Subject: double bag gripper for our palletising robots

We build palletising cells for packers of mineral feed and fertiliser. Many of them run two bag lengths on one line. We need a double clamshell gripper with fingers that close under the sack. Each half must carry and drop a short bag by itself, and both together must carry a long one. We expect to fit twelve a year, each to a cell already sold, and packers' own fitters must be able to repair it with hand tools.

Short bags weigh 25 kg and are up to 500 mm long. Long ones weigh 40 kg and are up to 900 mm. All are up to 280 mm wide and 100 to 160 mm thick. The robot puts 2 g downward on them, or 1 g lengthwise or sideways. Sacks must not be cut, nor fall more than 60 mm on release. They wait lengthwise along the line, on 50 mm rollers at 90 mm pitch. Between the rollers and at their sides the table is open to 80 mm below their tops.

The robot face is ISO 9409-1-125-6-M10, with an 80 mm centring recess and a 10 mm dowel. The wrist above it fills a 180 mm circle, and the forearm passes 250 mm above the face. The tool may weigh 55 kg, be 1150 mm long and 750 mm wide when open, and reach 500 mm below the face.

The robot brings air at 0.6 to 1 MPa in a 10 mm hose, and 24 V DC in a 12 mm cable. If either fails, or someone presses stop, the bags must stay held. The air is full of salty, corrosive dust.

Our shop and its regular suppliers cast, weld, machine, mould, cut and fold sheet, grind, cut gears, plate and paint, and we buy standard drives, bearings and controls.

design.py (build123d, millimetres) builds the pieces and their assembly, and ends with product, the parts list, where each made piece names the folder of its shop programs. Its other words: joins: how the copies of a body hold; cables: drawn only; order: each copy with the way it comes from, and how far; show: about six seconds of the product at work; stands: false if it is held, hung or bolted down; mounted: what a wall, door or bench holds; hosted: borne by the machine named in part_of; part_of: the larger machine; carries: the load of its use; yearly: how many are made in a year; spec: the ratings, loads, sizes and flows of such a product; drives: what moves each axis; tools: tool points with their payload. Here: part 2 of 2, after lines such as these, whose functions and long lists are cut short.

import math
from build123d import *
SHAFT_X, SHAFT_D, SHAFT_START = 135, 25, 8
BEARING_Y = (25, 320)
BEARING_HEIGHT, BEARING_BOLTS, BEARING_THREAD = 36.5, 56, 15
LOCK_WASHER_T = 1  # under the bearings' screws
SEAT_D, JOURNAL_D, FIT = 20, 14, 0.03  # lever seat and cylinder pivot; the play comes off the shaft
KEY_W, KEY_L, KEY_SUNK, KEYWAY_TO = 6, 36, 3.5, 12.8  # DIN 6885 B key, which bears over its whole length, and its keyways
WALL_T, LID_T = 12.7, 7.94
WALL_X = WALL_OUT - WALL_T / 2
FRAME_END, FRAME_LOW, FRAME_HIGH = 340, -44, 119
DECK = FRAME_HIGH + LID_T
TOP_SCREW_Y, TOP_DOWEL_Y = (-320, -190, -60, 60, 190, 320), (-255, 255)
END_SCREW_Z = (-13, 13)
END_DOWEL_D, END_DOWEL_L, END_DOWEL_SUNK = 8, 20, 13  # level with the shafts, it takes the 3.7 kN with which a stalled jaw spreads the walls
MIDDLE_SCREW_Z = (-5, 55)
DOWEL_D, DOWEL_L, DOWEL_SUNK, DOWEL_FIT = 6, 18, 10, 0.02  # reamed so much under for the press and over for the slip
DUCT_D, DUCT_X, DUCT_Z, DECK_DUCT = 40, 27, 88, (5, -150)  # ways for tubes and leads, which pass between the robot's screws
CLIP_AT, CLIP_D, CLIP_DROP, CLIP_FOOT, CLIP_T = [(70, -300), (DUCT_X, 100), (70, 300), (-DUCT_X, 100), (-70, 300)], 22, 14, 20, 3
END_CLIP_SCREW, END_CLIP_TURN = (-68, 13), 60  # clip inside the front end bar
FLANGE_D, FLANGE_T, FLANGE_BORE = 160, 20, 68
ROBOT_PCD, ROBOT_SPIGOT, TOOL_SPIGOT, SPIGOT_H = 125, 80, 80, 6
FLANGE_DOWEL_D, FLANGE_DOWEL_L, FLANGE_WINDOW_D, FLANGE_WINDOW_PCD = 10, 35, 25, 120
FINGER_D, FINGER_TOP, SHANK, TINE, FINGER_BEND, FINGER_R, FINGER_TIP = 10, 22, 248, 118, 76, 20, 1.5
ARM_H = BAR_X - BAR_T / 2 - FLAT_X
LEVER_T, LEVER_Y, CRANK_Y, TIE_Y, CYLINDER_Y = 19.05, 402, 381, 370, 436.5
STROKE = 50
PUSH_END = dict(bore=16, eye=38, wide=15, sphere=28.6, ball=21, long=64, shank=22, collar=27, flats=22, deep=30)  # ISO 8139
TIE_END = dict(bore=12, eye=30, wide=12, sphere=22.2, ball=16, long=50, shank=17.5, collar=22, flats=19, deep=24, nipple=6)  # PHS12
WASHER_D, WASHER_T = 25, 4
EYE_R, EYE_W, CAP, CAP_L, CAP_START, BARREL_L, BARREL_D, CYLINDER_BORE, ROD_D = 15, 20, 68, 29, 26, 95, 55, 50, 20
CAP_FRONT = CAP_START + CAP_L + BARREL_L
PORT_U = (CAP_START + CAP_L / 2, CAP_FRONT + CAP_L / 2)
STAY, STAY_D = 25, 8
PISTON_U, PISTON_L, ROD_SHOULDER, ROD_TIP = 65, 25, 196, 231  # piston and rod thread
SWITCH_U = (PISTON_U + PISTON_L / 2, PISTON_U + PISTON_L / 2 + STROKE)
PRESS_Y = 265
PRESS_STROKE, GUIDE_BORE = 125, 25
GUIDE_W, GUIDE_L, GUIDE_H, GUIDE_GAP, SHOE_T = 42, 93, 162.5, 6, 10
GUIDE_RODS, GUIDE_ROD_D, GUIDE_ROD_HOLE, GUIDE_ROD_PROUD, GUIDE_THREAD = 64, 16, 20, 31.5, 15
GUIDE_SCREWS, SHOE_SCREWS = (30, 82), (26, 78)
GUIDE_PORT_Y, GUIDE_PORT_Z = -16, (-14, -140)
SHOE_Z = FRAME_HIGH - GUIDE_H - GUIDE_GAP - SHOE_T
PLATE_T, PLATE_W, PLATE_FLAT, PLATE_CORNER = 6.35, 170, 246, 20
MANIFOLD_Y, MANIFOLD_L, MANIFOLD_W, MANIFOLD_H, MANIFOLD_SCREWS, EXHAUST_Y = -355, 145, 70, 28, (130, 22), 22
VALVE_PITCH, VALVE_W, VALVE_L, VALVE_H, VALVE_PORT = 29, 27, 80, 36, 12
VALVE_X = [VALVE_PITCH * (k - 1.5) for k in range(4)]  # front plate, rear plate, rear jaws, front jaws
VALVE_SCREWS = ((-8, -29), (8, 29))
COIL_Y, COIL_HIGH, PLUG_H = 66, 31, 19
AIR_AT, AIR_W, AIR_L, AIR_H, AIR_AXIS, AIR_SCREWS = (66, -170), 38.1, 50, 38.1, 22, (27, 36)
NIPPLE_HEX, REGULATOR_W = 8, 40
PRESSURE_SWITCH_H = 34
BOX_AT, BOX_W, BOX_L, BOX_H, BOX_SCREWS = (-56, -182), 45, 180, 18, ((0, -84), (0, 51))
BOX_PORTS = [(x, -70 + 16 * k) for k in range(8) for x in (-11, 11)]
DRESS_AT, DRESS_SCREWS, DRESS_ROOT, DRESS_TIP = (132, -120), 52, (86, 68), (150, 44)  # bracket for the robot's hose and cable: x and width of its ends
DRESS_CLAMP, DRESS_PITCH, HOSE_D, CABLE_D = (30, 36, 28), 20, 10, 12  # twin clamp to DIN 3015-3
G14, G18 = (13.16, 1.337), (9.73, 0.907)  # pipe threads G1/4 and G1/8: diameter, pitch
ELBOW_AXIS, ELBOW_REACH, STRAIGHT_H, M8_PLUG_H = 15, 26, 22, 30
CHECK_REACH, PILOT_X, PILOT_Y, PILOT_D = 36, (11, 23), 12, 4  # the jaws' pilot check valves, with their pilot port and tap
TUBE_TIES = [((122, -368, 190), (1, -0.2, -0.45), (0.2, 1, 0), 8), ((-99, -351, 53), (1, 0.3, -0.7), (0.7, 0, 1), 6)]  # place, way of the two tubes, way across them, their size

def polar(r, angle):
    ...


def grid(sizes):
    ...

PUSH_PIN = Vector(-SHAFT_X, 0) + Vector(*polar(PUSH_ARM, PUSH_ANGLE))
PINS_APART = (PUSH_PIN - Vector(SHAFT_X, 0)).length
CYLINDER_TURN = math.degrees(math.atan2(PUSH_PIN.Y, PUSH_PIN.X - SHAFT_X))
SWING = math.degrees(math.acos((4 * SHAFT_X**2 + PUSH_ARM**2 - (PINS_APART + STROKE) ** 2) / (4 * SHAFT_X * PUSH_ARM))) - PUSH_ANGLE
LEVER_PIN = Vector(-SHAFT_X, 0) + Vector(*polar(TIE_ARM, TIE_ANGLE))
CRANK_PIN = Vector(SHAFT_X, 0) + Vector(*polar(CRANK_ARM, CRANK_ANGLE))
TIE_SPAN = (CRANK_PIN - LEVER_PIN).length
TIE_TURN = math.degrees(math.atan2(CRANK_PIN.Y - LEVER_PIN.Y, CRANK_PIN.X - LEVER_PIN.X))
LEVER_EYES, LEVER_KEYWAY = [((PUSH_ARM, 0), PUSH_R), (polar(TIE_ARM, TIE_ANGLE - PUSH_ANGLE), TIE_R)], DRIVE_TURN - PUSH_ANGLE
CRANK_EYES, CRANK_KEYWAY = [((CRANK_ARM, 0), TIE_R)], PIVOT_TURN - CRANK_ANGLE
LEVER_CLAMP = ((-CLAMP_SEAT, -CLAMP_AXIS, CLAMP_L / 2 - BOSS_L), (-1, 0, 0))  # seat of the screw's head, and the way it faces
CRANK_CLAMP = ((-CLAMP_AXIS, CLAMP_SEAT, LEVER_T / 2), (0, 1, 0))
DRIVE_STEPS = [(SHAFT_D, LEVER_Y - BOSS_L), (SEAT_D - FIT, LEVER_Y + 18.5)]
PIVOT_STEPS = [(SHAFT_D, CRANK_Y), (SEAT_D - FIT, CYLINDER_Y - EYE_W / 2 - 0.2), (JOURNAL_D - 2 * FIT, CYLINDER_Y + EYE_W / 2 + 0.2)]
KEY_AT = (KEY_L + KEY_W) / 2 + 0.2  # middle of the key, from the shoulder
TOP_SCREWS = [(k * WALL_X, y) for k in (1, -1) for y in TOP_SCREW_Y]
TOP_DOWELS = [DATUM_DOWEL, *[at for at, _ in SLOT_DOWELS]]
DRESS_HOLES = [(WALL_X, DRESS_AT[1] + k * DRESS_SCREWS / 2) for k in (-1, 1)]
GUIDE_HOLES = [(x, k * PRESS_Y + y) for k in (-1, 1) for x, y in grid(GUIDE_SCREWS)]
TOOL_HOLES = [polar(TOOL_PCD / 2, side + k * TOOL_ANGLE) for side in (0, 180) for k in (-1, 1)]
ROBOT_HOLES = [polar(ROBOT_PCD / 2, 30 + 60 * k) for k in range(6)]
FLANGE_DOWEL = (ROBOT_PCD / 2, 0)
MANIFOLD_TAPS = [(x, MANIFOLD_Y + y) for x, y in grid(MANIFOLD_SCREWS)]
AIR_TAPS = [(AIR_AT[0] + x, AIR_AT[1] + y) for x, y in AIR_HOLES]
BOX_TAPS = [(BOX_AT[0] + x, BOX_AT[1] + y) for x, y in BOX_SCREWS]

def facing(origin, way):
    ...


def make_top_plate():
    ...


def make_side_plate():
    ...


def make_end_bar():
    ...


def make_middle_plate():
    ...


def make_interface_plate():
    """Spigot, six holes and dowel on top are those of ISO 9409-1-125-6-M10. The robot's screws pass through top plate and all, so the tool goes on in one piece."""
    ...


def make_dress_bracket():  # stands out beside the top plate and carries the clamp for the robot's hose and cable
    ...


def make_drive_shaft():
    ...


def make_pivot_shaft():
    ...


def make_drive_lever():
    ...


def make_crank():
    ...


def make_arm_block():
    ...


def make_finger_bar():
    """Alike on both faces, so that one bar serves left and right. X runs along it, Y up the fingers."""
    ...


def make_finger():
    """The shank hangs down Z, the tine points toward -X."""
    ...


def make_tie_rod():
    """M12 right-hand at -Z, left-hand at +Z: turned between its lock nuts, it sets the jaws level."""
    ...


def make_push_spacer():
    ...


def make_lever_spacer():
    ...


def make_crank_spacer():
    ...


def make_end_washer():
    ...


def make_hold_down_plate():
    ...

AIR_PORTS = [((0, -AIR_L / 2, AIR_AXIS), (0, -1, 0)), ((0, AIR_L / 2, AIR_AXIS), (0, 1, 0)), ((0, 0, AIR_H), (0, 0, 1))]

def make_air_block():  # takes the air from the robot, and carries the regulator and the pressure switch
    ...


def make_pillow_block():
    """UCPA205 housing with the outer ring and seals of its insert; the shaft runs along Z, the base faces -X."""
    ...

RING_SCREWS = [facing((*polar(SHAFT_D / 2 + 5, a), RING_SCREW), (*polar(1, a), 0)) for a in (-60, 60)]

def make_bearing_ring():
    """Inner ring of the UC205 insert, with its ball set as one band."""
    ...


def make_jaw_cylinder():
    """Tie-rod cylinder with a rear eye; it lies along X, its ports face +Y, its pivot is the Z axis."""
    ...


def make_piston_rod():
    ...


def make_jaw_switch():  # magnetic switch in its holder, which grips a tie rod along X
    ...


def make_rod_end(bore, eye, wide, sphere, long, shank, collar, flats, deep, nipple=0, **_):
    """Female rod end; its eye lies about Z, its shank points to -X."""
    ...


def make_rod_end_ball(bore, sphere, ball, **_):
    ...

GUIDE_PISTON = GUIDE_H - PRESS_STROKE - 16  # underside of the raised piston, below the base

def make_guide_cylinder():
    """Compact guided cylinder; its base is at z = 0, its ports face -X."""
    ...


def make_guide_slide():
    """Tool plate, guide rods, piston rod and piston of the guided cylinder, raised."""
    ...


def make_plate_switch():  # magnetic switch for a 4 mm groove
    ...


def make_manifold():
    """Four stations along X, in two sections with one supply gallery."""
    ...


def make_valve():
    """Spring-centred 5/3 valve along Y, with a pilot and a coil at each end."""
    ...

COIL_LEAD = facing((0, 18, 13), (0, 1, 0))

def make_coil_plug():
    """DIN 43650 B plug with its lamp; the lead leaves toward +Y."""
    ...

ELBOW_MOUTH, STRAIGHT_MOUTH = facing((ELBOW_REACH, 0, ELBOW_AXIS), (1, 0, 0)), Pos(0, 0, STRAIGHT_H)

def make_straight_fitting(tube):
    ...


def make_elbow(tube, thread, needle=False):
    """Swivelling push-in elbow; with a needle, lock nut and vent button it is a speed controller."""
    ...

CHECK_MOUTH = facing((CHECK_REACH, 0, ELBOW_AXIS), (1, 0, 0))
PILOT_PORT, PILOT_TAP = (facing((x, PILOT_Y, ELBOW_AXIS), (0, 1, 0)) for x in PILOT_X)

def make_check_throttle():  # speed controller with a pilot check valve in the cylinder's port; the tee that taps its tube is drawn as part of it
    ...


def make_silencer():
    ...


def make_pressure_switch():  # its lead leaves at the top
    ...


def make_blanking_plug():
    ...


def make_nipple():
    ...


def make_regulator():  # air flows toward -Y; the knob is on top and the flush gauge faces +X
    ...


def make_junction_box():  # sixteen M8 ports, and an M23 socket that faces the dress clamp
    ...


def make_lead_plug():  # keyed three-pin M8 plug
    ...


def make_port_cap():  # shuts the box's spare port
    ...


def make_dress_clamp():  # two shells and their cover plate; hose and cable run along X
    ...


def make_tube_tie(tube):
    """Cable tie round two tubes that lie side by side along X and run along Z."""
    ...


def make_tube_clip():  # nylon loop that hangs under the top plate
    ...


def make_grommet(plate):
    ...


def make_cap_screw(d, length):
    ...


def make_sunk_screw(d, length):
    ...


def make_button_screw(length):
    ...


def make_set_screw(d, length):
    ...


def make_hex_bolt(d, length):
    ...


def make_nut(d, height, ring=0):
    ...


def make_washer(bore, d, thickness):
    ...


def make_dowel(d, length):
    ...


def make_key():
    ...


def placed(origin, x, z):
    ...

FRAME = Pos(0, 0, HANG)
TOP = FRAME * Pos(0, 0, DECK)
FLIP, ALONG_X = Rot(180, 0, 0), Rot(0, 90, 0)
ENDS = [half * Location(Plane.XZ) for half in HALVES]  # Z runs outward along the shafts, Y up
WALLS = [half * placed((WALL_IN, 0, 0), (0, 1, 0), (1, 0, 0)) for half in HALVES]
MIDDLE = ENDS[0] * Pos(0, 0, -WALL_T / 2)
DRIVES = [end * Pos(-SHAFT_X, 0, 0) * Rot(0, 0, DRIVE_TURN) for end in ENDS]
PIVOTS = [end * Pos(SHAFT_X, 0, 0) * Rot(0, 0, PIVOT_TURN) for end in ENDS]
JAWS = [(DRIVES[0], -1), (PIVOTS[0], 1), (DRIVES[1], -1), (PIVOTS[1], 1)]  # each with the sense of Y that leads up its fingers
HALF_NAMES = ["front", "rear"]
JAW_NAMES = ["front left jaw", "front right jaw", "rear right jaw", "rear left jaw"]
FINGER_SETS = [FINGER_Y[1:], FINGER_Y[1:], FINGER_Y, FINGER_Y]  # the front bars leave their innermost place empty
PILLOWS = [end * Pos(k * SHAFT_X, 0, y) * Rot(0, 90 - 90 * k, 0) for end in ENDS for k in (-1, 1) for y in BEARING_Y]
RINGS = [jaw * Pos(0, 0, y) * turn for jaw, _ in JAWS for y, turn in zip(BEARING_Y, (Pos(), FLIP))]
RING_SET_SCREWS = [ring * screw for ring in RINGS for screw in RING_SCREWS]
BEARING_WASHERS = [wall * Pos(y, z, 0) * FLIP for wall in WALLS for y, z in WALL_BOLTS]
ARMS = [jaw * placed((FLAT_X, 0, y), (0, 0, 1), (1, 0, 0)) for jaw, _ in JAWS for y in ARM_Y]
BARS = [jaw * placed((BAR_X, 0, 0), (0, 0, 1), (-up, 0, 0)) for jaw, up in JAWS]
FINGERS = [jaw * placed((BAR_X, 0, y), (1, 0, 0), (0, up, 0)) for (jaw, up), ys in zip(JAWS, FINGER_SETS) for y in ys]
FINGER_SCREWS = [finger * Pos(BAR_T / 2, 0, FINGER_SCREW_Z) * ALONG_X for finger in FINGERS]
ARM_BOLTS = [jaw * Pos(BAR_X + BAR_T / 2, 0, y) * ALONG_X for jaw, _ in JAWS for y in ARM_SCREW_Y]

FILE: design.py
KEYS = [jaw * placed((SEAT_D / 2 - KEY_SUNK, 0, (DRIVE_STEPS if up < 0 else PIVOT_STEPS)[0][1] + KEY_AT), (0, 0, 1), (1, 0, 0)) for jaw, up in JAWS]
END_WASHERS = [jaw * Pos(0, 0, LEVER_Y + LEVER_T if up < 0 else PIVOT_STEPS[-1][1]) for jaw, up in JAWS]
LEVERS = [jaw * Pos(0, 0, LEVER_Y) * Rot(0, 0, -LEVER_KEYWAY) for jaw in DRIVES]
CRANKS = [jaw * Pos(0, 0, CRANK_Y) * Rot(0, 0, -CRANK_KEYWAY) for jaw in PIVOTS]
HUB_SCREWS = [hub * facing(*clamp) for pair in zip(LEVERS, CRANKS) for hub, clamp in zip(pair, (LEVER_CLAMP, CRANK_CLAMP))]

PUSH_PINS, LEVER_PINS, CRANK_PINS = ([end * Pos(pin) for end in ENDS] for pin in (PUSH_PIN, LEVER_PIN, CRANK_PIN))
CYLINDERS = [end * Pos(SHAFT_X, 0, CYLINDER_Y) * Rot(0, 0, CYLINDER_TURN) * FLIP for end in ENDS]
TIES = [end * Pos((LEVER_PIN + CRANK_PIN) / 2 + Vector(0, 0, TIE_Y)) * Rot(0, 0, TIE_TURN) for end in ENDS]
TIE_ENDS = [tie * Rot(0, 0, turn) * Pos(TIE_SPAN / 2, 0, 0) for tie in TIES for turn in (180, 0)]
TIE_NUTS = [place * Pos(-TIE_END["long"] - 6, 0, 0) * ALONG_X for place in TIE_ENDS]
JAW_THROTTLES = [cylinder * Pos(u, CAP / 2, 0) * Rot(-90, 0, 0) * Rot(0, 0, swivel) for cylinder, swivel in zip(CYLINDERS, (180, 0)) for u in PORT_U]
JAW_SWITCHES = [cylinder * Pos(u, STAY, STAY) for cylinder in CYLINDERS for u in SWITCH_U]

GUIDES = [FRAME * Pos(0, k * PRESS_Y, FRAME_HIGH) for k in (-1, 1)]
PLATES = [FRAME * Pos(0, k * PRESS_Y, SHOE_Z - PLATE_T) for k in (-1, 1)]
PLATE_THROTTLES = [guide * placed((-GUIDE_W / 2, GUIDE_PORT_Y, z), (0, *polar(1, swivel)), (-1, 0, 0)) for guide, swivels in zip(GUIDES, ((265, 130), (180, 105))) for z, swivel in zip(GUIDE_PORT_Z, swivels)]
PLATE_SWITCHES = [guide * Pos(2.25 - GUIDE_W / 2, 6, 6 - GUIDE_PISTON) for guide in GUIDES]

MANIFOLD = TOP * Pos(0, MANIFOLD_Y, 0)
VALVES = [MANIFOLD * Pos(x, 0, MANIFOLD_H) for x in VALVE_X]
VALVE_BOLTS = [valve * Pos(x, y, VALVE_H) for valve in VALVES for x, y in VALVE_SCREWS]
VALVE_PORTS = [valve * Pos(0, k * VALVE_PORT, VALVE_H) for valve in VALVES for k in (-1, 1)]
COIL_PLUGS = [valve * Pos(0, k * COIL_Y, COIL_HIGH) for valve in VALVES for k in (-1, 1)]
AIR = TOP * Pos(*AIR_AT, 0)
NIPPLE, INLET, PRESSURE_SWITCH = AIR * facing(*AIR_PORTS[0]), AIR * placed(AIR_PORTS[1][0], (1, 0, 0), AIR_PORTS[1][1]), AIR * facing(*AIR_PORTS[2])
REGULATOR = AIR * Pos(0, -AIR_L / 2 - NIPPLE_HEX - REGULATOR_W / 2, AIR_AXIS)
ELBOWS = [*VALVE_PORTS[6:], REGULATOR * placed((0, -REGULATOR_W / 2, 0), (0, 0, 1), (0, -1, 0)),
          MANIFOLD * placed((-MANIFOLD_L / 2, 0, MANIFOLD_H / 2), (0, *polar(1, 110)), (-1, 0, 0))]
MANIFOLD_PLUG = MANIFOLD * facing((MANIFOLD_L / 2, 0, MANIFOLD_H / 2), (1, 0, 0))
STRAIGHTS = VALVE_PORTS[4:6]
SILENCERS = [MANIFOLD * facing((MANIFOLD_L / 2, k * EXHAUST_Y, MANIFOLD_H / 2), (1, 0, 0)) for k in (-1, 1)]
BOX = TOP * Pos(*BOX_AT, 0)
*LEAD_PLUGS, SPARE_PORT = [BOX * Pos(x, y, BOX_H) for x, y in BOX_PORTS]
DRESS = TOP * Pos(*DRESS_AT, 0)
BANDS = [FRAME * placed(at, across, along) for at, along, across, _ in TUBE_TIES]
CLIPS = [FRAME * Pos(x, y, FRAME_HIGH) * Rot(0, 0, 180 * (x < 0)) for x, y in CLIP_AT]
CLIPS += [ENDS[0] * Pos(*END_CLIP_SCREW, FRAME_END) * Rot(0, 0, END_CLIP_TURN) * Pos(CLIP_FOOT, 0, 0)]

TOP_BOLTS = [TOP * Pos(x, y, 0) for x, y in TOP_SCREWS + GUIDE_HOLES]
MIDDLE_BOLTS = [wall * Pos(0, z, WALL_T) for wall in WALLS for z in MIDDLE_SCREW_Z]
END_DOWELS = [wall * facing((k * (FRAME_END - END_DOWEL_SUNK), 0, WALL_T / 2), (k, 0, 0)) for wall in WALLS for k in (-1, 1)]
END_BOLTS = [end * Pos(k * WALL_X, z, FRAME_END + LID_T) for end in ENDS for k in (-1, 1) for z in END_SCREW_Z]

if __name__ == "__main__":
    side_plate, end_bar, hold_down_plate = make_side_plate(), make_end_bar(), make_hold_down_plate()
    drive_shaft, pivot_shaft, drive_lever, crank = make_drive_shaft(), make_pivot_shaft(), make_drive_lever(), make_crank()
    arm_block, finger_bar, finger, tie_rod = make_arm_block(), make_finger_bar(), make_finger(), make_tie_rod()
    push_spacer, lever_spacer, crank_spacer = make_push_spacer(), make_lever_spacer(), make_crank_spacer()
    end_washer, key = make_end_washer(), make_key()
    pillow_block, bearing_ring = make_pillow_block(), make_bearing_ring()
    jaw_cylinder, piston_rod, jaw_switch = make_jaw_cylinder(), make_piston_rod(), make_jaw_switch()
    guide_cylinder, guide_slide, plate_switch = make_guide_cylinder(), make_guide_slide(), make_plate_switch()
    push_end, push_ball = make_rod_end(**PUSH_END), make_rod_end_ball(**PUSH_END)
    tie_end, tie_ball = make_rod_end(**TIE_END), make_rod_end_ball(**TIE_END)
    valve, coil_plug, lead_plug = make_valve(), make_coil_plug(), make_lead_plug()
    elbow, jaw_throttle, plate_throttle = make_elbow(8, G14), make_check_throttle(), make_elbow(6, G18, True)
    large_fitting, small_fitting, silencer = make_straight_fitting(8), make_straight_fitting(6), make_silencer()
    tube_clip, wall_grommet = make_tube_clip(), make_grommet(WALL_T)
    dowel, end_dowel, bearing_washer = make_dowel(DOWEL_D, DOWEL_L), make_dowel(END_DOWEL_D, END_DOWEL_L), make_washer(10.5, 16, LOCK_WASHER_T)
    frame_screw, middle_screw, large_screw = make_cap_screw(6, 20), make_cap_screw(6, 25), make_cap_screw(10, 25)
    robot_screw, hub_screw, bracket_screw = make_cap_screw(10, 45), make_cap_screw(8, 25), make_cap_screw(6, 30)
    arm_screw, finger_screw, pivot_screw = make_cap_screw(8, 65), make_cap_screw(5, 20), make_cap_screw(6, 16)
    valve_screw, manifold_screw, air_screw, box_screw, clip_screw = (make_cap_screw(4, length) for length in (45, 35, 45, 25, 10))
    end_screw, plate_screw = make_sunk_screw(6, 20), make_sunk_screw(6, 16)
    lever_screw, ring_screw = make_button_screw(16), make_set_screw(6, 5)
    push_bolt, lever_bolt, crank_bolt = make_hex_bolt(16, 70), make_hex_bolt(12, 75), make_hex_bolt(12, 35)
    push_nut, lever_nut, rod_nut, tie_nut = make_nut(16, 14.8, 4.8), make_nut(12, 10.8, 3.6), make_nut(16, 8), make_nut(12, 6)

    assembly = Compound(children=[
        FRAME * Pos(0, 0, FRAME_HIGH) * make_top_plate(),  # Top plate-1
        *[wall * side_plate for wall in WALLS],  # Side plate
        *[end * Pos(0, 0, FRAME_END) * end_bar for end in ENDS],  # End bar
        MIDDLE * make_middle_plate(),  # Middle plate-1
        TOP * make_interface_plate(),  # Interface plate-1
        *[place * frame_screw for place in TOP_BOLTS],  # Frame screw
        *[place * middle_screw for place in MIDDLE_BOLTS],  # Middle screw
        *[place * end_screw for place in END_BOLTS],  # End bar screw
        *[FRAME * Pos(x, y, FRAME_HIGH - DOWEL_SUNK) * dowel for x, y in TOP_DOWELS],  # Frame dowel
        *[place * end_dowel for place in END_DOWELS],  # End bar dowel
        *[FRAME * Pos(x, y, FRAME_HIGH) * FLIP * large_screw for x, y in TOOL_HOLES],  # Flange screw
        *[FRAME * Pos(x, y, FRAME_HIGH) * FLIP * robot_screw for x, y in ROBOT_HOLES],  # Robot screw
        TOP * Pos(*FLANGE_DOWEL, (FLANGE_T - FLANGE_DOWEL_L) / 2) * make_dowel(FLANGE_DOWEL_D, FLANGE_DOWEL_L),  # Flange dowel-1
        *[place * pillow_block for place in PILLOWS],  # Pillow block
        *[place * bearing_ring for place in RINGS],  # Bearing inner ring
        *[place * ring_screw for place in RING_SET_SCREWS],  # Bearing set screw
        *[place * bearing_washer for place in BEARING_WASHERS],  # Bearing washer
        *[place * Pos(0, 0, LOCK_WASHER_T) * large_screw for place in BEARING_WASHERS],  # Bearing screw
        *[jaw * drive_shaft for jaw in DRIVES],  # Drive shaft
        *[jaw * pivot_shaft for jaw in PIVOTS],  # Pivot shaft
        *[place * arm_block for place in ARMS],  # Arm block
        *[place * Pos(0, 0, ARM_H - DOWEL_SUNK) * dowel for place in ARMS],  # Arm dowel
        *[place * finger_bar for place in BARS],  # Finger bar
        *[place * arm_screw for place in ARM_BOLTS],  # Arm screw
        *[place * finger for place in FINGERS],  # Finger
        *[place * finger_screw for place in FINGER_SCREWS],  # Finger screw
        *[place * key for place in KEYS],  # Key
        *[place * drive_lever for place in LEVERS],  # Drive lever
        *[place * crank for place in CRANKS],  # Crank
        *[place * hub_screw for place in HUB_SCREWS],  # Hub screw
        *[place * end_washer for place in END_WASHERS],  # End washer
        *[place * Pos(0, 0, WASHER_T) * lever_screw for place in END_WASHERS[0::2]],  # Lever screw
        *[place * Pos(0, 0, WASHER_T) * pivot_screw for place in END_WASHERS[1::2]],  # Pivot screw
        *[tie * ALONG_X * tie_rod for tie in TIES],  # Tie rod
        *[place * tie_end for place in TIE_ENDS[0::2]],  # Tie rod end
        *[place * tie_ball for place in TIE_ENDS[0::2]],  # Tie rod ball
        *[place * tie_nut for place in TIE_NUTS[0::2]],  # Tie rod nut
        *[place * tie_end for place in TIE_ENDS[1::2]],  # Left-hand rod end
        *[place * tie_ball for place in TIE_ENDS[1::2]],  # Left-hand rod ball
        *[place * tie_nut for place in TIE_NUTS[1::2]],  # Left-hand nut
        *[pin * Pos(0, 0, LEVER_Y) * FLIP * lever_spacer for pin in LEVER_PINS],  # Lever spacer
        *[pin * Pos(0, 0, TIE_Y - TIE_END["ball"] / 2) * FLIP * lever_bolt for pin in LEVER_PINS],  # Lever bolt
        *[pin * Pos(0, 0, LEVER_Y + LEVER_T) * lever_nut for pin in LEVER_PINS],  # Lever nut
        *[pin * Pos(0, 0, CRANK_Y) * FLIP * crank_spacer for pin in CRANK_PINS],  # Crank spacer
        *[pin * Pos(0, 0, TIE_Y - TIE_END["ball"] / 2) * FLIP * crank_bolt for pin in CRANK_PINS],  # Crank bolt
        *[place * jaw_cylinder for place in CYLINDERS],  # Jaw cylinder
        *[place * piston_rod for place in CYLINDERS],  # Piston rod
        *[place * jaw_switch for place in JAW_SWITCHES],  # Jaw switch
        *[place * jaw_throttle for place in JAW_THROTTLES],  # Jaw speed controller
        *[place * Pos(PINS_APART, 0, 0) * push_end for place in CYLINDERS],  # Cylinder rod end
        *[place * Pos(PINS_APART, 0, 0) * push_ball for place in CYLINDERS],  # Cylinder rod ball
        *[place * Pos(PINS_APART - PUSH_END["long"] - 8, 0, 0) * ALONG_X * rod_nut for place in CYLINDERS],  # Piston rod nut
        *[pin * Pos(0, 0, LEVER_Y + LEVER_T) * push_spacer for pin in PUSH_PINS],  # Push spacer
        *[pin * Pos(0, 0, CYLINDER_Y + PUSH_END["ball"] / 2) * push_bolt for pin in PUSH_PINS],  # Push bolt
        *[pin * Pos(0, 0, LEVER_Y) * FLIP * push_nut for pin in PUSH_PINS],  # Push nut
        *[place * guide_cylinder for place in GUIDES],  # Guided cylinder
        *[place * guide_slide for place in GUIDES],  # Guided slide
        *[place * plate_switch for place in PLATE_SWITCHES],  # Plate switch
        *[place * plate_throttle for place in PLATE_THROTTLES],  # Plate speed controller
        *[place * hold_down_plate for place in PLATES],  # Hold-down plate
        *[place * Pos(x, y, 0) * FLIP * plate_screw for place in PLATES for x, y in grid(SHOE_SCREWS)],  # Plate screw
        MANIFOLD * make_manifold(),  # Manifold-1
        *[TOP * Pos(x, y, MANIFOLD_H) * manifold_screw for x, y in MANIFOLD_TAPS],  # Manifold screw
        *[place * valve for place in VALVES[:2]],  # Plate valve
        *[place * valve for place in VALVES[2:]],  # Jaw valve
        *[place * valve_screw for place in VALVE_BOLTS],  # Valve screw
        *[place * coil_plug for place in COIL_PLUGS[:4]],  # Plate valve plug
        *[place * coil_plug for place in COIL_PLUGS[4:]],  # Jaw valve plug
        *[place * small_fitting for place in VALVE_PORTS[:4]],  # Small fitting
        *[place * large_fitting for place in STRAIGHTS],  # Large fitting
        *[place * elbow for place in ELBOWS],  # Elbow fitting
        *[place * silencer for place in SILENCERS],  # Silencer
        MANIFOLD_PLUG * make_blanking_plug(),  # Blanking plug-1
        AIR * make_air_block(),  # Air block-1
        *[TOP * Pos(x, y, AIR_H) * air_screw for x, y in AIR_TAPS],  # Air block screw
        INLET * make_elbow(HOSE_D, G14),  # Inlet fitting-1
        PRESSURE_SWITCH * make_pressure_switch(),  # Pressure switch-1
        NIPPLE * make_nipple(),  # Nipple-1
        REGULATOR * make_regulator(),  # Regulator-1
        BOX * make_junction_box(),  # Junction box-1
        *[TOP * Pos(x, y, BOX_H) * box_screw for x, y in BOX_TAPS],  # Box screw
        *[place * lead_plug for place in LEAD_PLUGS],  # Lead plug
        SPARE_PORT * make_port_cap(),  # Port cap-1
        DRESS * make_dress_bracket(),  # Dress bracket-1
        *[TOP * Pos(x, y, LID_T) * bracket_screw for x, y in DRESS_HOLES],  # Bracket screw
        DRESS * Pos(0, 0, LID_T) * make_dress_clamp(),  # Dress clamp-1
        DRESS * Pos(0, 0, LID_T + DRESS_CLAMP[2] + 3) * make_cap_screw(6, 40),  # Dress clamp screw-1
        BANDS[0] * make_tube_tie(TUBE_TIES[0][3]),  # Jaw tube tie-1
        BANDS[1] * make_tube_tie(TUBE_TIES[1][3]),  # Plate tube tie-1
        FRAME * Pos(*DECK_DUCT, FRAME_HIGH) * make_grommet(LID_T),  # Deck grommet-1
        *[MIDDLE * Pos(k * DUCT_X, DUCT_Z, 0) * wall_grommet for k in (-1, 1)],  # Wall grommet
        *[place * tube_clip for place in CLIPS],  # Tube clip
        *[place * Pos(-CLIP_FOOT, 0, -CLIP_T) * FLIP * clip_screw for place in CLIPS],  # Clip screw
    ])


def xyz(place):
    return [round(v, 3) for v in place.position]


def way(place, local=(0, 0, 1)):
    return [round(v, 5) for v in (place * Pos(*local)).position - place.position]


def some(piece, first, count=1):
    return [f"{piece}-{first + k + 1}" for k in range(count)]


def each(k, *pieces):
    """The copies that belong to half or jaw k; a piece of which it has several is given as (name, count)."""
    pairs = [piece if isinstance(piece, tuple) else (piece, 1) for piece in pieces]
    return [copy for name, count in pairs for copy in some(name, k * count, count)]


def fingers_of(k, piece="Finger"):
    return some(piece, sum(map(len, FINGER_SETS[:k])), len(FINGER_SETS[k]))


def female(size, place, depth):
    return {"male": False, "d": size[0], "pitch": size[1], "from": xyz(place), "to": xyz(place * Pos(0, 0, -depth))}


def male(size, place=Pos(), depth=7):
    return {**female(size, place, depth), "male": True}


def made(name, material, finish):
    return {name: {"folder": name.lower().replace(" ", "_").replace("-", "_"), "material": material, "finish": finish}}


def unit(name, finish, grams, threads=(), material=None):
    return {"bought": name, "finish": finish, "grams": grams, **({"threads": list(threads)} if threads else {}), **({"material": material} if material else {})}


def put(copies, toward, travel):
    return {"put": [copies] if isinstance(copies, str) else copies, "from": list(toward), "travel": travel}


def screwed(piece, places, travel, first=0):
    """A step for each copy, in along its own axis."""
    return [put(some(piece, first + k), way(place), travel) for k, place in enumerate(places)]


def group(name, steps, toward, travel):
    return [{"group": name, "steps": steps}, put("@" + name, toward, travel)]


ABOVE, BELOW = (0, 0, 1), (0, 0, -1)


def wall_steps(k):
    steps = [{"put": each(k, "Side plate")}, put(some("Frame dowel", 2 * k, 2 - k), ABOVE, 15), *screwed("End bar dowel", END_DOWELS[2 * k:2 * k + 2], 18, 2 * k)]
    for n, place in enumerate(PILLOWS):
        if way(place, (1, 0, 0)) == way(WALLS[k]):
            steps.append(put(each(n, "Pillow block", "Bearing inner ring"), way(WALLS[k]), 30))
    inward = way(WALLS[k] * FLIP)
    steps += [put(each(k, ("Bearing washer", 8)), inward, 10), put(each(k, ("Bearing screw", 8)), inward, 35)]
    return {"group": f"wall {k + 1}", "steps": steps}


def linkage_steps(k):
    out, back = way(ENDS[k]), way(ENDS[k] * FLIP)
    steps = [put(each(k, "Drive shaft"), out, 420), put(each(k, "Pivot shaft"), out, 420)]
    steps += screwed("Bearing set screw", RING_SET_SCREWS[8 * k:8 * k + 8], 10, 8 * k) + screwed("Key", KEYS[2 * k:2 * k + 2], 10, 2 * k)
    tie = [{"put": each(k, "Tie rod")}]
    for place, (nut, *end) in zip(TIE_ENDS[2 * k:], (("Tie rod nut", "Tie rod end", "Tie rod ball"), ("Left-hand nut", "Left-hand rod end", "Left-hand rod ball"))):
        tie += [put(each(k, nut), way(place, (1, 0, 0)), 35), put(each(k, *end), way(place, (1, 0, 0)), 30)]
    tie += [put(each(k, "Lever spacer", "Crank spacer"), out, 20), put(each(k, "Drive lever", "Crank"), out, 45),
            put(each(k, "Lever bolt", "Crank bolt"), back, 80), put(each(k, "Lever nut"), out, 20)]
    steps += group(f"linkage {k + 1}", tie, out, 80)
    steps += [put(each(k, "Push spacer"), out, 20)]
    along = way(CYLINDERS[k], (1, 0, 0))
    ram = [{"put": each(k, "Jaw cylinder", "Piston rod", ("Jaw switch", 2))}, put(each(k, "Piston rod nut"), along, 35),
           put(each(k, "Cylinder rod end", "Cylinder rod ball"), along, 30), put(each(k, ("Jaw speed controller", 2)), way(CYLINDERS[k], (0, 1, 0)), 15)]
    steps += group(f"jaw drive {k + 1}", ram, out, 60)
    return steps + [put(each(k, "Push bolt"), out, 75), put(each(k, "Push nut"), back, 27), put(each(k, ("End washer", 2)), out, 10),
                    put(each(k, "Lever screw", "Pivot screw"), out, 20), *screwed("Hub screw", HUB_SCREWS[2 * k:2 * k + 2], 40, 2 * k)]


def comb_steps(k):
    jaw, up = JAWS[k]
    out, back = way(jaw, (1, 0, 0)), way(jaw, (-1, 0, 0))
    steps = [{"put": each(k, "Finger bar")}, put(fingers_of(k), way(jaw, (0, -up, 0)), 60), put(fingers_of(k, "Finger screw"), out, 20),
             put(each(k, ("Arm dowel", 2)), back, 15), put(each(k, ("Arm block", 2)), back, 15)]
    return group(f"comb {k + 1}", steps, out, 60) + [put(each(k, ("Arm screw", 4)), out, 70)]


def order():
    flange = [{"put": ["Interface plate-1"]}, put("Flange dowel-1", BELOW, 40)]
    steps = [{"put": ["Top plate-1"]}, *group("robot flange", flange, ABOVE, 30), put(some("Flange screw", 0, len(TOOL_HOLES)), BELOW, 40), put("Deck grommet-1", ABOVE, 20),
             put(some("Tube clip", 0, len(CLIP_AT)), BELOW, 10), put(some("Clip screw", 0, len(CLIP_AT)), BELOW, 40)]
    for k in range(2):
        ram = [{"put": each(k, "Guided cylinder", "Guided slide", "Plate switch")}, put(each(k, ("Plate speed controller", 2)), (-1, 0, 0), 15)]
        steps += group(f"plate drive {k + 1}", ram, BELOW, 40)
    # The datum wall is screwed tight first; the left wall's screws come last, when middle plate and end bars have placed it
    top_screws = [put(each(k, ("Frame screw", len(TOP_SCREW_Y))), ABOVE, 30) for k in range(2)]
    middle = [{"put": ["Middle plate-1"]}, put(some("Wall grommet", 0, 2), way(MIDDLE), 20)]
    steps += [put(some("Frame screw", len(TOP_SCREWS), len(GUIDE_HOLES)), ABOVE, 30), wall_steps(0), put("@wall 1", BELOW, 200), top_screws[0],
              *group("middle", middle, BELOW, 180), *screwed("Middle screw", MIDDLE_BOLTS[:2], 70),
              wall_steps(1), put("@wall 2", BELOW, 200), *screwed("Middle screw", MIDDLE_BOLTS[2:], 70, 2)]
    inward = way(ENDS[0] * FLIP)
    front_bar = [{"put": ["End bar-1"]}, put(f"Tube clip-{len(CLIPS)}", inward, 10), put(f"Clip screw-{len(CLIPS)}", inward, 40)]
    steps += [*group("front bar", front_bar, way(ENDS[0]), 40), put("End bar-2", way(ENDS[1]), 20),
              *[put(each(k, ("End bar screw", 4)), way(ENDS[k]), 30) for k in range(2)], top_screws[1], *linkage_steps(0), *linkage_steps(1)]
    for k in range(4):
        steps += comb_steps(k)
    steps += [put(some("Hold-down plate", 0, 2), BELOW, 30), put(some("Plate screw", 0, 8), BELOW, 20),
              put("Junction box-1", ABOVE, 20), put(some("Box screw", 0, 2), ABOVE, 30),
              put("Dress bracket-1", ABOVE, 20), put(some("Bracket screw", 0, 2), ABOVE, 40), put("Dress clamp-1", ABOVE, 20), put("Dress clamp screw-1", ABOVE, 50)]
    bank = [{"put": ["Manifold-1"]}, *[put(each(k, name, (f"{name} plug", 2)), ABOVE, 20) for name in ("Plate valve", "Jaw valve") for k in range(2)],
            put(some("Valve screw", 0, 8), ABOVE, 50), *screwed("Small fitting", VALVE_PORTS[:4], 12), *screwed("Large fitting", STRAIGHTS, 12),
            put("Blanking plug-1", way(MANIFOLD_PLUG), 12), *screwed("Silencer", SILENCERS, 12), *screwed("Elbow fitting", ELBOWS[3:], 12, 3)]
    steps += [*group("valve bank", bank, ABOVE, 40), put(some("Manifold screw", 0, 4), ABOVE, 40), *screwed("Elbow fitting", ELBOWS[:2], 12)]
    supply = [{"put": ["Air block-1"]}, put("Nipple-1", way(NIPPLE), 12), put("Regulator-1", way(NIPPLE), 12), put("Inlet fitting-1", way(INLET), 12),
              put("Pressure switch-1", ABOVE, 12), *screwed("Elbow fitting", ELBOWS[2:3], 12, 2)]
    steps += [*group("air supply", supply, ABOVE, 90), put(some("Air block screw", 0, 2), ABOVE, 55), put([*some("Lead plug", 0, len(LEAD_PLUGS)), "Port cap-1"], ABOVE, 12),
              {"put": ["Jaw tube tie-1", "Plate tube tie-1"], "in_place": "tied"}]
    return steps + [put(some("Robot screw", 0, 6), BELOW, 260)]


def mechanism():
    """Bodies, joints and loops. A cylinder pushes one jaw; the crossed tie rod turns the other."""
    bodies, joints, loops = {"frame": ["Top plate-1"]}, [], []
    for k, name in enumerate(JAW_NAMES):
        bodies[name] = each(k, "Finger bar", "Key", "End washer", ("Arm block", 2), ("Arm dowel", 2), ("Arm screw", 4), ("Bearing inner ring", 2),
                            ("Bearing set screw", 4), "Hub screw") + fingers_of(k) + fingers_of(k, "Finger screw")
    for k, half in enumerate(HALF_NAMES):
        drive, pivot, out = JAW_NAMES[2 * k], JAW_NAMES[2 * k + 1], way(ENDS[k])
        bodies[drive] += each(k, "Drive shaft", "Drive lever", "Lever screw", "Lever spacer", "Lever bolt", "Lever nut", "Push spacer", "Push bolt", "Push nut", "Cylinder rod ball", "Tie rod ball")
        bodies[pivot] += each(k, "Pivot shaft", "Crank", "Pivot screw", "Crank spacer", "Crank bolt", "Left-hand rod ball")
        bodies[f"{half} tie rod"] = each(k, "Tie rod", "Tie rod end", "Tie rod nut", "Left-hand rod end", "Left-hand nut")
        bodies[f"{half} cylinder"] = each(k, "Jaw cylinder", ("Jaw switch", 2), ("Jaw speed controller", 2))
        bodies[f"{half} piston"] = each(k, "Piston rod", "Piston rod nut", "Cylinder rod end")
        bodies[f"{half} plate"] = each(k, "Guided slide", "Hold-down plate", ("Plate screw", 4))
        middle = Pos(0, 0, sum(BEARING_Y) / 2)
        joints += [
            {"name": drive, "type": "hinge", "on": "frame", "moves": drive, "at": xyz(DRIVES[k] * middle), "axis": out, "range": [0, math.ceil(SWING)]},
            {"name": pivot, "type": "hinge", "on": "frame", "moves": pivot, "at": xyz(PIVOTS[k] * middle), "axis": way(ENDS[k] * FLIP), "range": [0, math.ceil(SWING)]},
            {"name": f"{half} tie pin", "type": "hinge", "on": drive, "moves": f"{half} tie rod", "at": xyz(TIE_ENDS[2 * k]), "axis": out, "range": [-38, 0]},
            {"name": f"{half} cylinder pivot", "type": "hinge", "on": pivot, "moves": f"{half} cylinder", "at": xyz(CYLINDERS[k]), "axis": out, "range": [0, 48]},
            {"name": f"{half} jaw stroke", "type": "slide", "on": f"{half} cylinder", "moves": f"{half} piston", "at": xyz(CYLINDERS[k] * Pos(CAP_FRONT, 0, 0)),
             "axis": way(CYLINDERS[k], (1, 0, 0)), "range": [0, STROKE]},
            {"name": f"{half} hold-down", "type": "slide", "on": "frame", "moves": f"{half} plate", "at": xyz(GUIDES[k] * Pos(0, 0, -GUIDE_H)), "axis": BELOW, "range": [0, PRESS_STROKE]},
        ]
        loops += [{"between": [f"{half} piston", drive], "at": xyz(PUSH_PINS[k] * Pos(0, 0, CYLINDER_Y)), "axis": out},
                  {"between": [f"{half} tie rod", pivot], "at": xyz(TIE_ENDS[2 * k + 1]), "axis": out}]
    return {"bodies": bodies, "joints": joints, "loops": loops}


def line(d, finish, start, via, end, bodies=("frame", "frame")):
    """A tube or lead that leaves one socket and enters another along their Z, by points fixed to the frame; a point may give its direction."""
    points = [start.position, *[Vector(p[:3]) + FRAME.position for p in via], end.position]
    ways = [Vector(p[3]) if len(p) > 3 else (b - a).normalized() + (c - b).normalized() for p, a, b, c in zip(via, points, points[1:], points[2:])]
    middle = [["frame", [round(v, 2) for v in p], [round(v, 4) for v in w.normalized()]] for p, w in zip(points[1:], ways)]
    return {"d": d, "finish": finish, "through": [[bodies[0], xyz(start), way(start)], *middle, [bodies[1], xyz(end), way(end * FLIP)]]}


def pilot_tube(start, end, out, body):
    """A U of tube between two sockets that face the same way, standing so far out from them."""
    side, along = Vector(way(start)), (end.position - start.position).normalized()
    turns = [(centre, polar(1, angle)) for centre, angles in ((start.position + along * out, (135, 90)), (end.position - along * out, (90, 45))) for angle in angles]
    middle = [[body, [round(v, 2) for v in centre + (along * c + side * s) * out], [round(v, 4) for v in along * s - side * c]] for centre, (c, s) in turns]
    return {"d": PILOT_D, "finish": BLUE, "through": [[body, xyz(start), way(start)], *middle, [body, xyz(end), way(end * FLIP)]]}

def cables():
    blue, red, black = BLUE, "#b8323c plastic", "black rubber"
    down, fore, aft = BELOW, (0, -1, 0), (0, 1, 0)
    straight, elbow = [p * STRAIGHT_MOUTH for p in VALVE_PORTS], [p * ELBOW_MOUTH for p in ELBOWS]
    jaw, plate = [p * CHECK_MOUTH for p in JAW_THROTTLES], [p * ELBOW_MOUTH for p in PLATE_THROTTLES]
    coil, plug = [p * COIL_LEAD for p in COIL_PLUGS], [p * Pos(0, 0, M8_PLUG_H) for p in LEAD_PLUGS]
    jaw_switch = [p * Pos(0, 6, 6) for p in JAW_SWITCHES]
    plate_switch = [p * facing((-2.25, 0, -7), (-1, 0, 0)) for p in PLATE_SWITCHES]
    to_front, to_rear = ("frame", "front cylinder"), ("frame", "rear cylinder")

    def deck(x, y):
        return DECK_DUCT[0] + x, DECK_DUCT[1] + y, DECK - LID_T / 2, down

    def lane(side, x, z):
        """Straight under the robot's flange, through a wall grommet, clear of all its screws."""
        return [(side * DUCT_X + x, y, DUCT_Z + z, aft) for y in (-FLANGE_D / 2, 0, 40)]

    def clip(k, x, z, toward=aft):
        return CLIP_AT[k][0] + x, CLIP_AT[k][1], FRAME_HIGH - CLIP_DROP + z, toward

    def tied(k, side):
        return *(BANDS[k] * Pos(side * TUBE_TIES[k][3] / 2, 0, 0)).position - FRAME.position, way(BANDS[k])

    def over(k, x, y, rise):
        """The arch from port k of the junction box to a place in the deck grommet."""
        port = plug[k].position
        return [((port.X + DECK_DUCT[0] + x) / 2, (port.Y + DECK_DUCT[1] + y) / 2, rise), (*deck(x, y)[:2], 175, down), deck(x, y)]

    def coil_lead(k, *via):
        return line(3.5, black, coil[k], via, plug[k])

    gaps = [[(x - VALVE_PITCH / 2, MANIFOLD_Y + y, 203, aft) for y in (-VALVE_PORT - 4, 82)] for x in VALVE_X]
    return [
        # Supply: regulator to manifold
        line(8, red, elbow[2], [(65, -280, 238), (38, -356, 268), (-14, -382, 266), (-68, -380, 222)], elbow[3]),
        # Front jaws: close, open
        line(8, blue, elbow[0], [tied(0, -1), (178, -398, 140, (0.4, -0.5, -1)), (186, -428, 84, (0.05, -0.3, -1)), (175, -435, 55, (-1, -0.15, -0.85))], jaw[0], to_front),
        line(8, blue, elbow[1], [tied(0, 1), (168, -386, 140, (0.1, -0.6, -0.8)), (134, -424, 102, (-1, -0.4, -0.3)), (80, -436, 88)], jaw[1], to_front),
        # Rear jaws: close, open
        line(8, blue, straight[4], [(18, -315, 272, aft), (16, -190, 238), (14, -145, 165, down), deck(9, 5), (14, -137, 103, (0, 1, -1)), (15, -117, 94, (0.1, 1, -0.05)), *lane(1, -5, 4), clip(1, -4.5, 0), (58, 200, 104, (0.2, 1, 0)), clip(2, -4.5, -1), (48, 368, 98), (-10, 424, 88)], jaw[2], to_rear),
        line(8, blue, straight[5], [(14, -303, 255, aft), (14, -200, 224), (14, -155, 165, down), deck(9, -5), *lane(1, 5, -5), clip(1, 4.5, 0), (67, 200, 104, (0.2, 1, 0)), clip(2, 4.5, 1), (89, 390, 117, aft)], jaw[3], to_rear),
        # Pilots: the tube to each end of a jaw cylinder opens the check valve at its other end
        *[pilot_tube(JAW_THROTTLES[2 * k + j] * PILOT_TAP, JAW_THROTTLES[2 * k + 1 - j] * PILOT_PORT, 14 if j != k else 19, f"{half} cylinder")
          for k, half in enumerate(HALF_NAMES) for j in range(2)],
        # Front plate: down, up; both pass the clip on the end bar
        line(6, blue, straight[0], [(-62, -345, 256), (-108, -300, 215), (-128, -305, 135), (-124, -346, 90), tied(1, 1), (-56, -327, 33, (0.9, 0.4, -0.2)), (-33, -306, 45)], plate[0]),
        line(6, blue, straight[1], [(-60, -326, 244), (-100, -294, 208), (-120, -298, 140), (-122, -340, 80), tied(1, -1), (-61, -327, 26, (0.7, 0.6, -0.4))], plate[1]),
        # Rear plate: down, up
        line(6, blue, straight[2], [(-14, -318, 264, aft), (-4, -190, 232), (5, -140, 165, down), deck(0, 10), *lane(-1, 5, 5), clip(3, 5, 3)], plate[2]),
        line(6, blue, straight[3], [(-14, -305, 250, aft), (-4, -200, 220), (5, -160, 165, down), deck(0, -10), *lane(-1, 5, -5), clip(3, 5, -4), (-34, 178, 88), (-36, 226, 62)], plate[3]),
        # Coils, two to a valve
        coil_lead(0, *gaps[0]), coil_lead(1), coil_lead(2, *gaps[1], (-48, -243, 207)), coil_lead(3, (-28, -244, 196)),
        coil_lead(4, *gaps[2], (-42, -230, 213)), coil_lead(5, (-18, -232, 198)), coil_lead(6, *gaps[3], (-4, -234, 207), (-46, -210, 207)), coil_lead(7, (22, -240, 198), (-24, -211, 196)),
        # Pressure switch
        line(3, black, PRESSURE_SWITCH * Pos(0, 0, PRESSURE_SWITCH_H), [(54, -180, 216), (14, -200, 205), (-26, -196, 202)], plug[9]),
        # Switches: front jaws open and closed, front plate up, rear jaws open and closed, rear plate up
        line(3, black, plug[8], [*over(8, -6, -12, 218), (10, -198, 100), (55, -245, 104), clip(0, 3, 0, fore), (72, -355, 88)], jaw_switch[0], to_front),
        line(3, black, plug[11], [*over(11, -11, -8, 198), (6, -194, 92), (48, -245, 98), clip(0, -3, 0, fore), (40, -358, 84)], jaw_switch[1], to_front),
        line(3, black, plug[10], [*over(10, -6, -2, 212), (-22, -185, 97), (-44, -240, 96, fore)], plate_switch[0]),
        line(3, black, plug[13], [*over(13, -13, -1, 196), *lane(-1, -8, 5), clip(3, -6, 3), (-66, 200, 106, (-0.2, 1, 0)), clip(4, -3, 0), (-72, 355, 88)], jaw_switch[2], to_rear),
        line(3, black, plug[12], [*over(12, -6, 5, 212), *lane(-1, -3, 2), clip(3, -2, 2), (-60, 200, 105, (-0.2, 1, 0)), clip(4, 3, 0), (-40, 360, 76)], jaw_switch[3], to_rear),
        line(3, black, plug[14], [*over(14, -11, 9, 206), (-22, -120, 93), *lane(-1, -6, -4), clip(3, -4, -4), (-54, 200, 99), (-56, 250, 98, aft)], plate_switch[1]),
    ]


ALUMINIUM, RED, BLUE, ZINC, BLACK = "aluminium 6061-T6", "#b3231c paint", "#2f7be0 plastic", "zinc steel", "blackened steel"
BEARING = "UCPA205 tapped-base pillow block with sealed ball bearing, 25 mm"
JAW_RAM = "tie-rod air cylinder, 50 bore x 50 stroke, cushioned, bushed rear eye, two magnetic switches, 1 MPa"
PLATE_RAM = "compact guided air cylinder MGPM25-125 with magnetic switch, 1 MPa"
JAW_VALVE = "5/3 exhaust-centre double solenoid valve G1/4, 24 V DC 2.5 W, with plugs"
PLATE_VALVE = "5/3 closed-centre double solenoid valve G1/4, 24 V DC 2.5 W, with plugs"
PUSH_JOINT, TIE_JOINT, LEFT_JOINT = "spherical rod end ISO 8139, 16 bore, M16x1.5", "spherical rod end PHS12, M12", "spherical rod end PHS12L, M12 left-hand"
TIE_SOCKET = facing((-TIE_END["long"], 0, 0), (-1, 0, 0))
M4, M6, M10, M12, M16_FINE, M8_FINE = (4, 0.7), (6, 1), (10, 1.5), (12, 1.75), (16, 1.5), (8, 1)
AIR_PRESSURE = 0.6  # MPa
JAW_FORCE = round(AIR_PRESSURE * math.pi * CYLINDER_BORE**2 / 4)
PLATE_FORCE = round(AIR_PRESSURE * math.pi * GUIDE_BORE**2 / 4)
BAG = 25  # kg in each half, at 2 g downward or 1 g lengthwise or sideways; one long bag of 40 kg lies in both
TINE_MIDDLE = Pos(-polar(TINE / 2, 90 - FINGER_BEND)[0], 0, -SHANK - polar(TINE / 2, 90 - FINGER_BEND)[1])
MIDDLE_FINGERS = [sum(map(len, FINGER_SETS[:k])) + 2 for k in range(4)]

product = {
    "name": "Double wire-finger bag gripper",
    "yearly": 12,
    "part_of": "palletising robot",
    "stands": False,
    "mounted": ["Interface plate-1", *some("Robot screw", 0, 6)],
    "pieces": {
        **made("Top plate", ALUMINIUM, RED), **made("Side plate", ALUMINIUM, RED), **made("End bar", ALUMINIUM, RED), **made("Middle plate", ALUMINIUM, RED),
        **made("Interface plate", ALUMINIUM, "aluminium"), **made("Air block", ALUMINIUM, "aluminium"), **made("Dress bracket", ALUMINIUM, RED),
        # Shafts are ground bar, h7, quenched and tempered as sold (30 HRC)
        **made("Drive shaft", "alloy steel 42CrMo4", ZINC), **made("Pivot shaft", "alloy steel 42CrMo4", ZINC),
        **made("Drive lever", "aluminium 7075-T6", "aluminium"), **made("Crank", "aluminium 7075-T6", "aluminium"),
        **made("Arm block", ALUMINIUM, "aluminium"), **made("Finger bar", ALUMINIUM, "aluminium"),
        # Fingers are spring-hard rod, 1.4310 to EN 10270-3, proof stress 1000 MPa: one that stalls its jaw alone bears 880 MPa and springs back
        **made("Finger", "stainless spring steel 301", "stainless steel"), **made("Tie rod", "stainless steel 303", "stainless steel"),
        **made("Push spacer", "alloy steel 42CrMo4", ZINC), **made("Lever spacer", "alloy steel 42CrMo4", ZINC),
        **made("Crank spacer", "alloy steel 42CrMo4", ZINC), **made("End washer", "stainless steel 303", "stainless steel"),
        **made("Hold-down plate", "aluminium 5052-H32", "#8f8d99 paint"),
        "Pillow block": unit(BEARING, "#5d5a68 paint", 620, [female(M10, facing((-BEARING_HEIGHT, k * BEARING_BOLTS / 2, 0), (-1, 0, 0)), BEARING_THREAD) for k in (-1, 1)], "cast iron"),
        "Bearing inner ring": unit(BEARING, BLACK, 130, [female(M6, screw * Pos(0, 0, -0.5), 4.5) for screw in RING_SCREWS], "bearing steel 100Cr6"),
        "Jaw cylinder": unit(JAW_RAM, "aluminium", 1150, [female(G14, facing((u, CAP / 2, 0), (0, 1, 0)), 12) for u in PORT_U]),
        "Piston rod": unit(JAW_RAM, "chrome", 430, [male(M16_FINE, facing((ROD_SHOULDER, 0, 0), (-1, 0, 0)), ROD_TIP - ROD_SHOULDER)]),
        "Jaw switch": unit(JAW_RAM, "black plastic", 15),
        "Guided cylinder": unit(PLATE_RAM, "aluminium", 1350, [*[female(M6, Pos(x, y, 0), GUIDE_THREAD) for x, y in grid(GUIDE_SCREWS)],
                                                               *[female(G18, facing((-GUIDE_W / 2, GUIDE_PORT_Y, z), (-1, 0, 0)), 8) for z in GUIDE_PORT_Z]]),
        "Guided slide": unit(PLATE_RAM, "chrome", 950, [female(M6, Pos(x, y, -GUIDE_H - GUIDE_GAP - SHOE_T) * FLIP, SHOE_T) for x, y in grid(SHOE_SCREWS)]),
        "Plate switch": unit(PLATE_RAM, "black plastic", 2),
        "Cylinder rod end": unit(PUSH_JOINT, ZINC, 175, [female(M16_FINE, facing((-PUSH_END["long"], 0, 0), (-1, 0, 0)), PUSH_END["deep"])]),
        "Cylinder rod ball": unit(PUSH_JOINT, "chrome", 50),
        "Tie rod end": unit(TIE_JOINT, ZINC, 87, [female(M12, TIE_SOCKET, TIE_END["deep"])]),
        "Tie rod ball": unit(TIE_JOINT, "chrome", 21),
        "Left-hand rod end": unit(LEFT_JOINT, ZINC, 87, [{**female(M12, TIE_SOCKET, TIE_END["deep"]), "left": True}]),
        "Left-hand rod ball": unit(LEFT_JOINT, "chrome", 21),
        "Left-hand nut": unit("thin hexagon nut DIN 439, M12 left-hand", ZINC, 8, [{**female(M12, FLIP, 6), "left": True}], "steel C45"),
        "Manifold": unit("four-station valve manifold G1/4", "aluminium", 560, [
            *[female(G14, facing((k * MANIFOLD_L / 2, y, MANIFOLD_H / 2), (k, 0, 0)), 12) for k, y in ((-1, 0), (1, 0), (1, -EXHAUST_Y), (1, EXHAUST_Y))],
            *[female(M4, Pos(x + u, v, MANIFOLD_H), 11) for x in VALVE_X for u, v in VALVE_SCREWS]]),
        "Jaw valve": unit(JAW_VALVE, "#2a2226 plastic", 380, [female(G14, Pos(0, k * VALVE_PORT, VALVE_H), 11) for k in (-1, 1)]),
        "Plate valve": unit(PLATE_VALVE, "#2a2226 plastic", 380, [female(G14, Pos(0, k * VALVE_PORT, VALVE_H), 11) for k in (-1, 1)]),
        "Jaw valve plug": unit(JAW_VALVE, "#463c48 plastic", 18),
        "Plate valve plug": unit(PLATE_VALVE, "#463c48 plastic", 18),
        "Jaw speed controller": unit("pilot-operated check valve with meter-out speed controller and vent button, G1/4, 8 mm push-in, 4 mm pilot", "light grey plastic", 70, [male(G14)]),
        "Plate speed controller": unit("meter-out speed controller with vent button, G1/8, 6 mm push-in", "light grey plastic", 22, [male(G18)]),
        "Elbow fitting": unit("swivel elbow G1/4, 8 mm push-in", "black plastic", 20, [male(G14)]),
        "Large fitting": unit("straight fitting G1/4, 8 mm push-in", "black plastic", 18, [male(G14)]),
        "Small fitting": unit("straight fitting G1/4, 6 mm push-in", "black plastic", 17, [male(G14)]),
        "Silencer": unit("sintered silencer G1/4", "bronze", 15, [male(G14)]),
        "Inlet fitting": unit("swivel elbow G1/4, 10 mm push-in", "black plastic", 25, [male(G14)]),
        "Pressure switch": unit("pressure switch G1/4, 0 to 1 MPa, 24 V DC, PNP, with lead", "nickel", 45, [male(G14)]),
        "Blanking plug": unit("socket blanking plug G1/4 with seal", "nickel", 12, [male(G14)]),
        "Nipple": unit("hexagon nipple R1/4, coated with sealant", "brass", 20, [male(G14), male(G14, Pos(0, 0, NIPPLE_HEX) * FLIP)]),
        "Regulator": unit("air regulator G1/4 with gauge and backflow, 0.05 to 0.85 MPa", "light grey plastic", 170, [female(G14, facing((0, k * REGULATOR_W / 2, 0), (0, k, 0)), 11) for k in (-1, 1)]),
        "Junction box": unit("junction box, 16 x M8 ports, M23 19-pin connector, 24 V DC 2 A a port, IP67", "black plastic", 260, [female(M8_FINE, Pos(x, y, BOX_H), 9) for x, y in BOX_PORTS]),
        "Lead plug": unit("M8 three-pin plug, 24 V 3 A", "black plastic", 7, [male(M8_FINE)]),
        "Port cap": unit("M8 blanking cap", "black plastic", 1, [male(M8_FINE)]),
        "Dress clamp": unit("twin clamp DIN 3015-3 for 10 and 12 mm, with cover plate", "black plastic", 40), "Dress clamp screw": {"bought": "ISO4762 M6x40", "finish": ZINC},
        "Jaw tube tie": unit("cable tie 4.8 x 120", "black plastic", 0.5, material="PA6"), "Plate tube tie": unit("cable tie 4.8 x 100", "black plastic", 0.4, material="PA6"),
        "Deck grommet": unit("rubber grommet for a 40 mm hole, 8 mm wall", "black rubber", 8, material="rubber"),
        "Wall grommet": unit("rubber grommet for a 40 mm hole, 12.7 mm wall", "black rubber", 9, material="rubber"),
        "Tube clip": unit("nylon loop clip, 22 mm, for M4", "black plastic", 3, material="PA6"), "Clip screw": {"bought": "ISO4762 M4x10", "finish": ZINC},
        "Key": unit("parallel key DIN 6885 B 6x6x36", "steel", 10, material="steel C45"),
        # Screws are class 8.8 or 10.9, since zinc plating can make harder ones brittle; all in tapped holes, the crank bolts and pivot screws above all, go in with medium threadlocker
        "Frame screw": {"bought": "ISO4762 M6x20", "finish": ZINC}, "Middle screw": {"bought": "ISO4762 M6x25", "finish": ZINC}, "Bracket screw": {"bought": "ISO4762 M6x30", "finish": ZINC},
        "End bar screw": {"bought": "ISO10642 M6x20", "finish": ZINC}, "Frame dowel": {"bought": "ISO2338 6x18"}, "End bar dowel": {"bought": "ISO2338 8x20"},
        "Flange screw": {"bought": "ISO4762 M10x25", "finish": ZINC}, "Robot screw": {"bought": "ISO4762 M10x45", "finish": ZINC, "hosted": True}, "Flange dowel": {"bought": "ISO2338 10x35"},
        "Bearing screw": {"bought": "ISO4762 M10x25", "finish": ZINC}, "Bearing washer": unit("ribbed safety washer S10, 10.5 x 16 x 1", ZINC, 1, material="spring steel"),
        "Bearing set screw": {"bought": "ISO4026 M6x5", "finish": BLACK},  # sold with the bearing
        "Arm screw": {"bought": "ISO4762 M8x65", "finish": ZINC}, "Arm dowel": {"bought": "ISO2338 6x18"}, "Finger screw": {"bought": "ISO4762 M5x20", "finish": ZINC},
        # At 25 N m a hub screw clamps about 60 N m without play; the key takes the rest of a stall's 92 N m, and would bear 103 MPa alone
        "Hub screw": {"bought": "ISO4762 M8x25", "finish": ZINC}, "Lever screw": {"bought": "ISO7380 M6x16", "finish": ZINC}, "Pivot screw": {"bought": "ISO4762 M6x16", "finish": ZINC},
        # The rod ends' bolts clamp ball and spacer with about 20 kN: 45 N m on M12, 60 N m on M16
        "Push bolt": {"bought": "ISO4017 M16x70", "finish": ZINC}, "Push nut": {"bought": "ISO7040 M16"}, "Piston rod nut": {"bought": "ISO4035 M16x1.5"},
        "Lever bolt": {"bought": "ISO4017 M12x75", "finish": ZINC}, "Lever nut": {"bought": "ISO7040 M12"}, "Crank bolt": {"bought": "ISO4017 M12x35", "finish": ZINC},
        "Tie rod nut": {"bought": "ISO4035 M12"}, "Plate screw": {"bought": "ISO10642 M6x16", "finish": ZINC},
        "Valve screw": {"bought": "ISO4762 M4x45", "finish": ZINC}, "Manifold screw": {"bought": "ISO4762 M4x35", "finish": ZINC},
        "Air block screw": {"bought": "ISO4762 M4x45", "finish": ZINC}, "Box screw": {"bought": "ISO4762 M4x25", "finish": ZINC},
    },
    **mechanism(),
    "joins": [*[[f"Frame dowel-{k + 1}", f"Side plate-{k // 2 + 1}", "press"] for k in range(len(TOP_DOWELS))],
              *[[f"End bar dowel-{k + 1}", f"Side plate-{k // 2 + 1}", "press"] for k in range(len(END_DOWELS))],
              *[[f"Arm dowel-{k + 1}", f"Arm block-{k + 1}", "press"] for k in range(8)], ["Flange dowel-1", "Interface plate-1", "press"],
              *[[*each(k, hub, seat), "clamp"] for k in range(2) for hub, seat in (("Drive lever", "Drive shaft"), ("Crank", "Pivot shaft"))]],
    "drives": [*[{"joint": f"{half} jaw stroke", "by": each(k, "Jaw cylinder", "Piston rod"), "rated": JAW_FORCE, "peak": JAW_FORCE, "speed": 100} for k, half in enumerate(HALF_NAMES)],
               *[{"joint": f"{half} hold-down", "by": each(k, "Guided cylinder", "Guided slide"), "rated": PLATE_FORCE, "peak": PLATE_FORCE, "speed": 300} for k, half in enumerate(HALF_NAMES)]],
    "tools": [{"on": f"Finger-{k + 1}", "at": xyz(FINGERS[k] * TINE_MIDDLE), "payload_kg": BAG / 2} for k in MIDDLE_FINGERS],
    "carries": [{"on": some("Finger", 0, len(FINGERS)), "newtons": round(2 * (BAG * 2 * 9.81 + PLATE_FORCE))}],  # two bags at 2 g, pressed by their plates
    # The robot's hose and cable come in through the dress clamp and run straight on to the inlet fitting and the M23 socket.
    # Air, 0.6 to 1 MPa from the robot: inlet > air block with pressure switch > regulator (0.6 MPa) > manifold > four 5/3 valves > silencers.
    #   Jaws: exhaust-centre valves. The pilot check in each cylinder port lets air out only while the tube to the other port is under pressure,
    #     so a burst tube, a leaking spool or a lost supply leaves the 1178 N shut in the cylinder.
    #   Plates: closed-centre valves. At a friction of 0.3 their 295 N leave only 5 N in hand at 1 g lengthwise, and a burst tube loses that hold, so both plate drives must be redrawn.
    # 24 V DC (PELV, 0.5 A at most, fused at 2 A in the robot's controller) comes to the M23 socket of the junction box. One M8 lead to each load:
    #   ports 1 to 8: the two coils each of front plate, rear plate, rear jaws and front jaws (0.1 A, one of a pair at a time, from the controller's outputs);
    #   ports 9, 12: front jaws open, closed; 11: front plate up; 14, 13: rear jaws open, closed; 15: rear plate up; 10: air over 0.5 MPa (10 mA each, to its inputs); 16 is spare.
    # The cell's stop button cuts those outputs, and so does the controller when the pressure switch drops: all four valves spring to centre,
    #   jaws and plates stop where they are, and the bag stays gripped and pressed. The cell's dump valve empties the supply side and the jaws' tubes.
    # The vent button on each speed controller lets out what is trapped in its cylinder, to free a jaw or for service.
    "cables": cables(),
    "order": order(),
    "show": [
        {"move": {"front jaw stroke": STROKE, "rear jaw stroke": STROKE}, "seconds": 1},
        {"move": {"front hold-down": PRESS_STROKE, "rear hold-down": PRESS_STROKE}, "seconds": 0.8},
        {"move": {"front hold-down": PRESS_STROKE}, "seconds": 0.8},
        {"move": {"front hold-down": 0}, "seconds": 0.7},
        {"move": {"front jaw stroke": 0}, "seconds": 1},
        {"move": {"rear hold-down": 0}, "seconds": 0.7},
        {"move": {"rear jaw stroke": 0}, "seconds": 1},
    ],
    "spec": {
        "grams": 48300,
        "volts": 24,
        "mates": [["Interface plate-1", f"PCD {ROBOT_PCD}"]],
        "work": [{"drive": f"{half} jaw stroke", "by": "fluid", "out": JAW_NAMES[2 * k], "travel": round(SWING), "newtons": 45000, "rated": JAW_FORCE} for k, half in enumerate(HALF_NAMES)],
        "loads": [{"joint": JAW_NAMES[1], "newton_metres": 118}, {"on": "Hold-down plate-1", "newtons": PLATE_FORCE, "way": ABOVE},  # a jaw knocked as it stalls, and a plate stalled
                  {"in": "Air block-1", "bar": 10}],
        "flows": [{"of": "air", "bar": 10 * AIR_PRESSURE, "in": xyz(INLET * ELBOW_MOUTH * Pos(0, 0, -5)), "out": xyz(ELBOWS[2] * ELBOW_MOUTH * Pos(0, 0, -5)), "bore": 4}],
    },
}
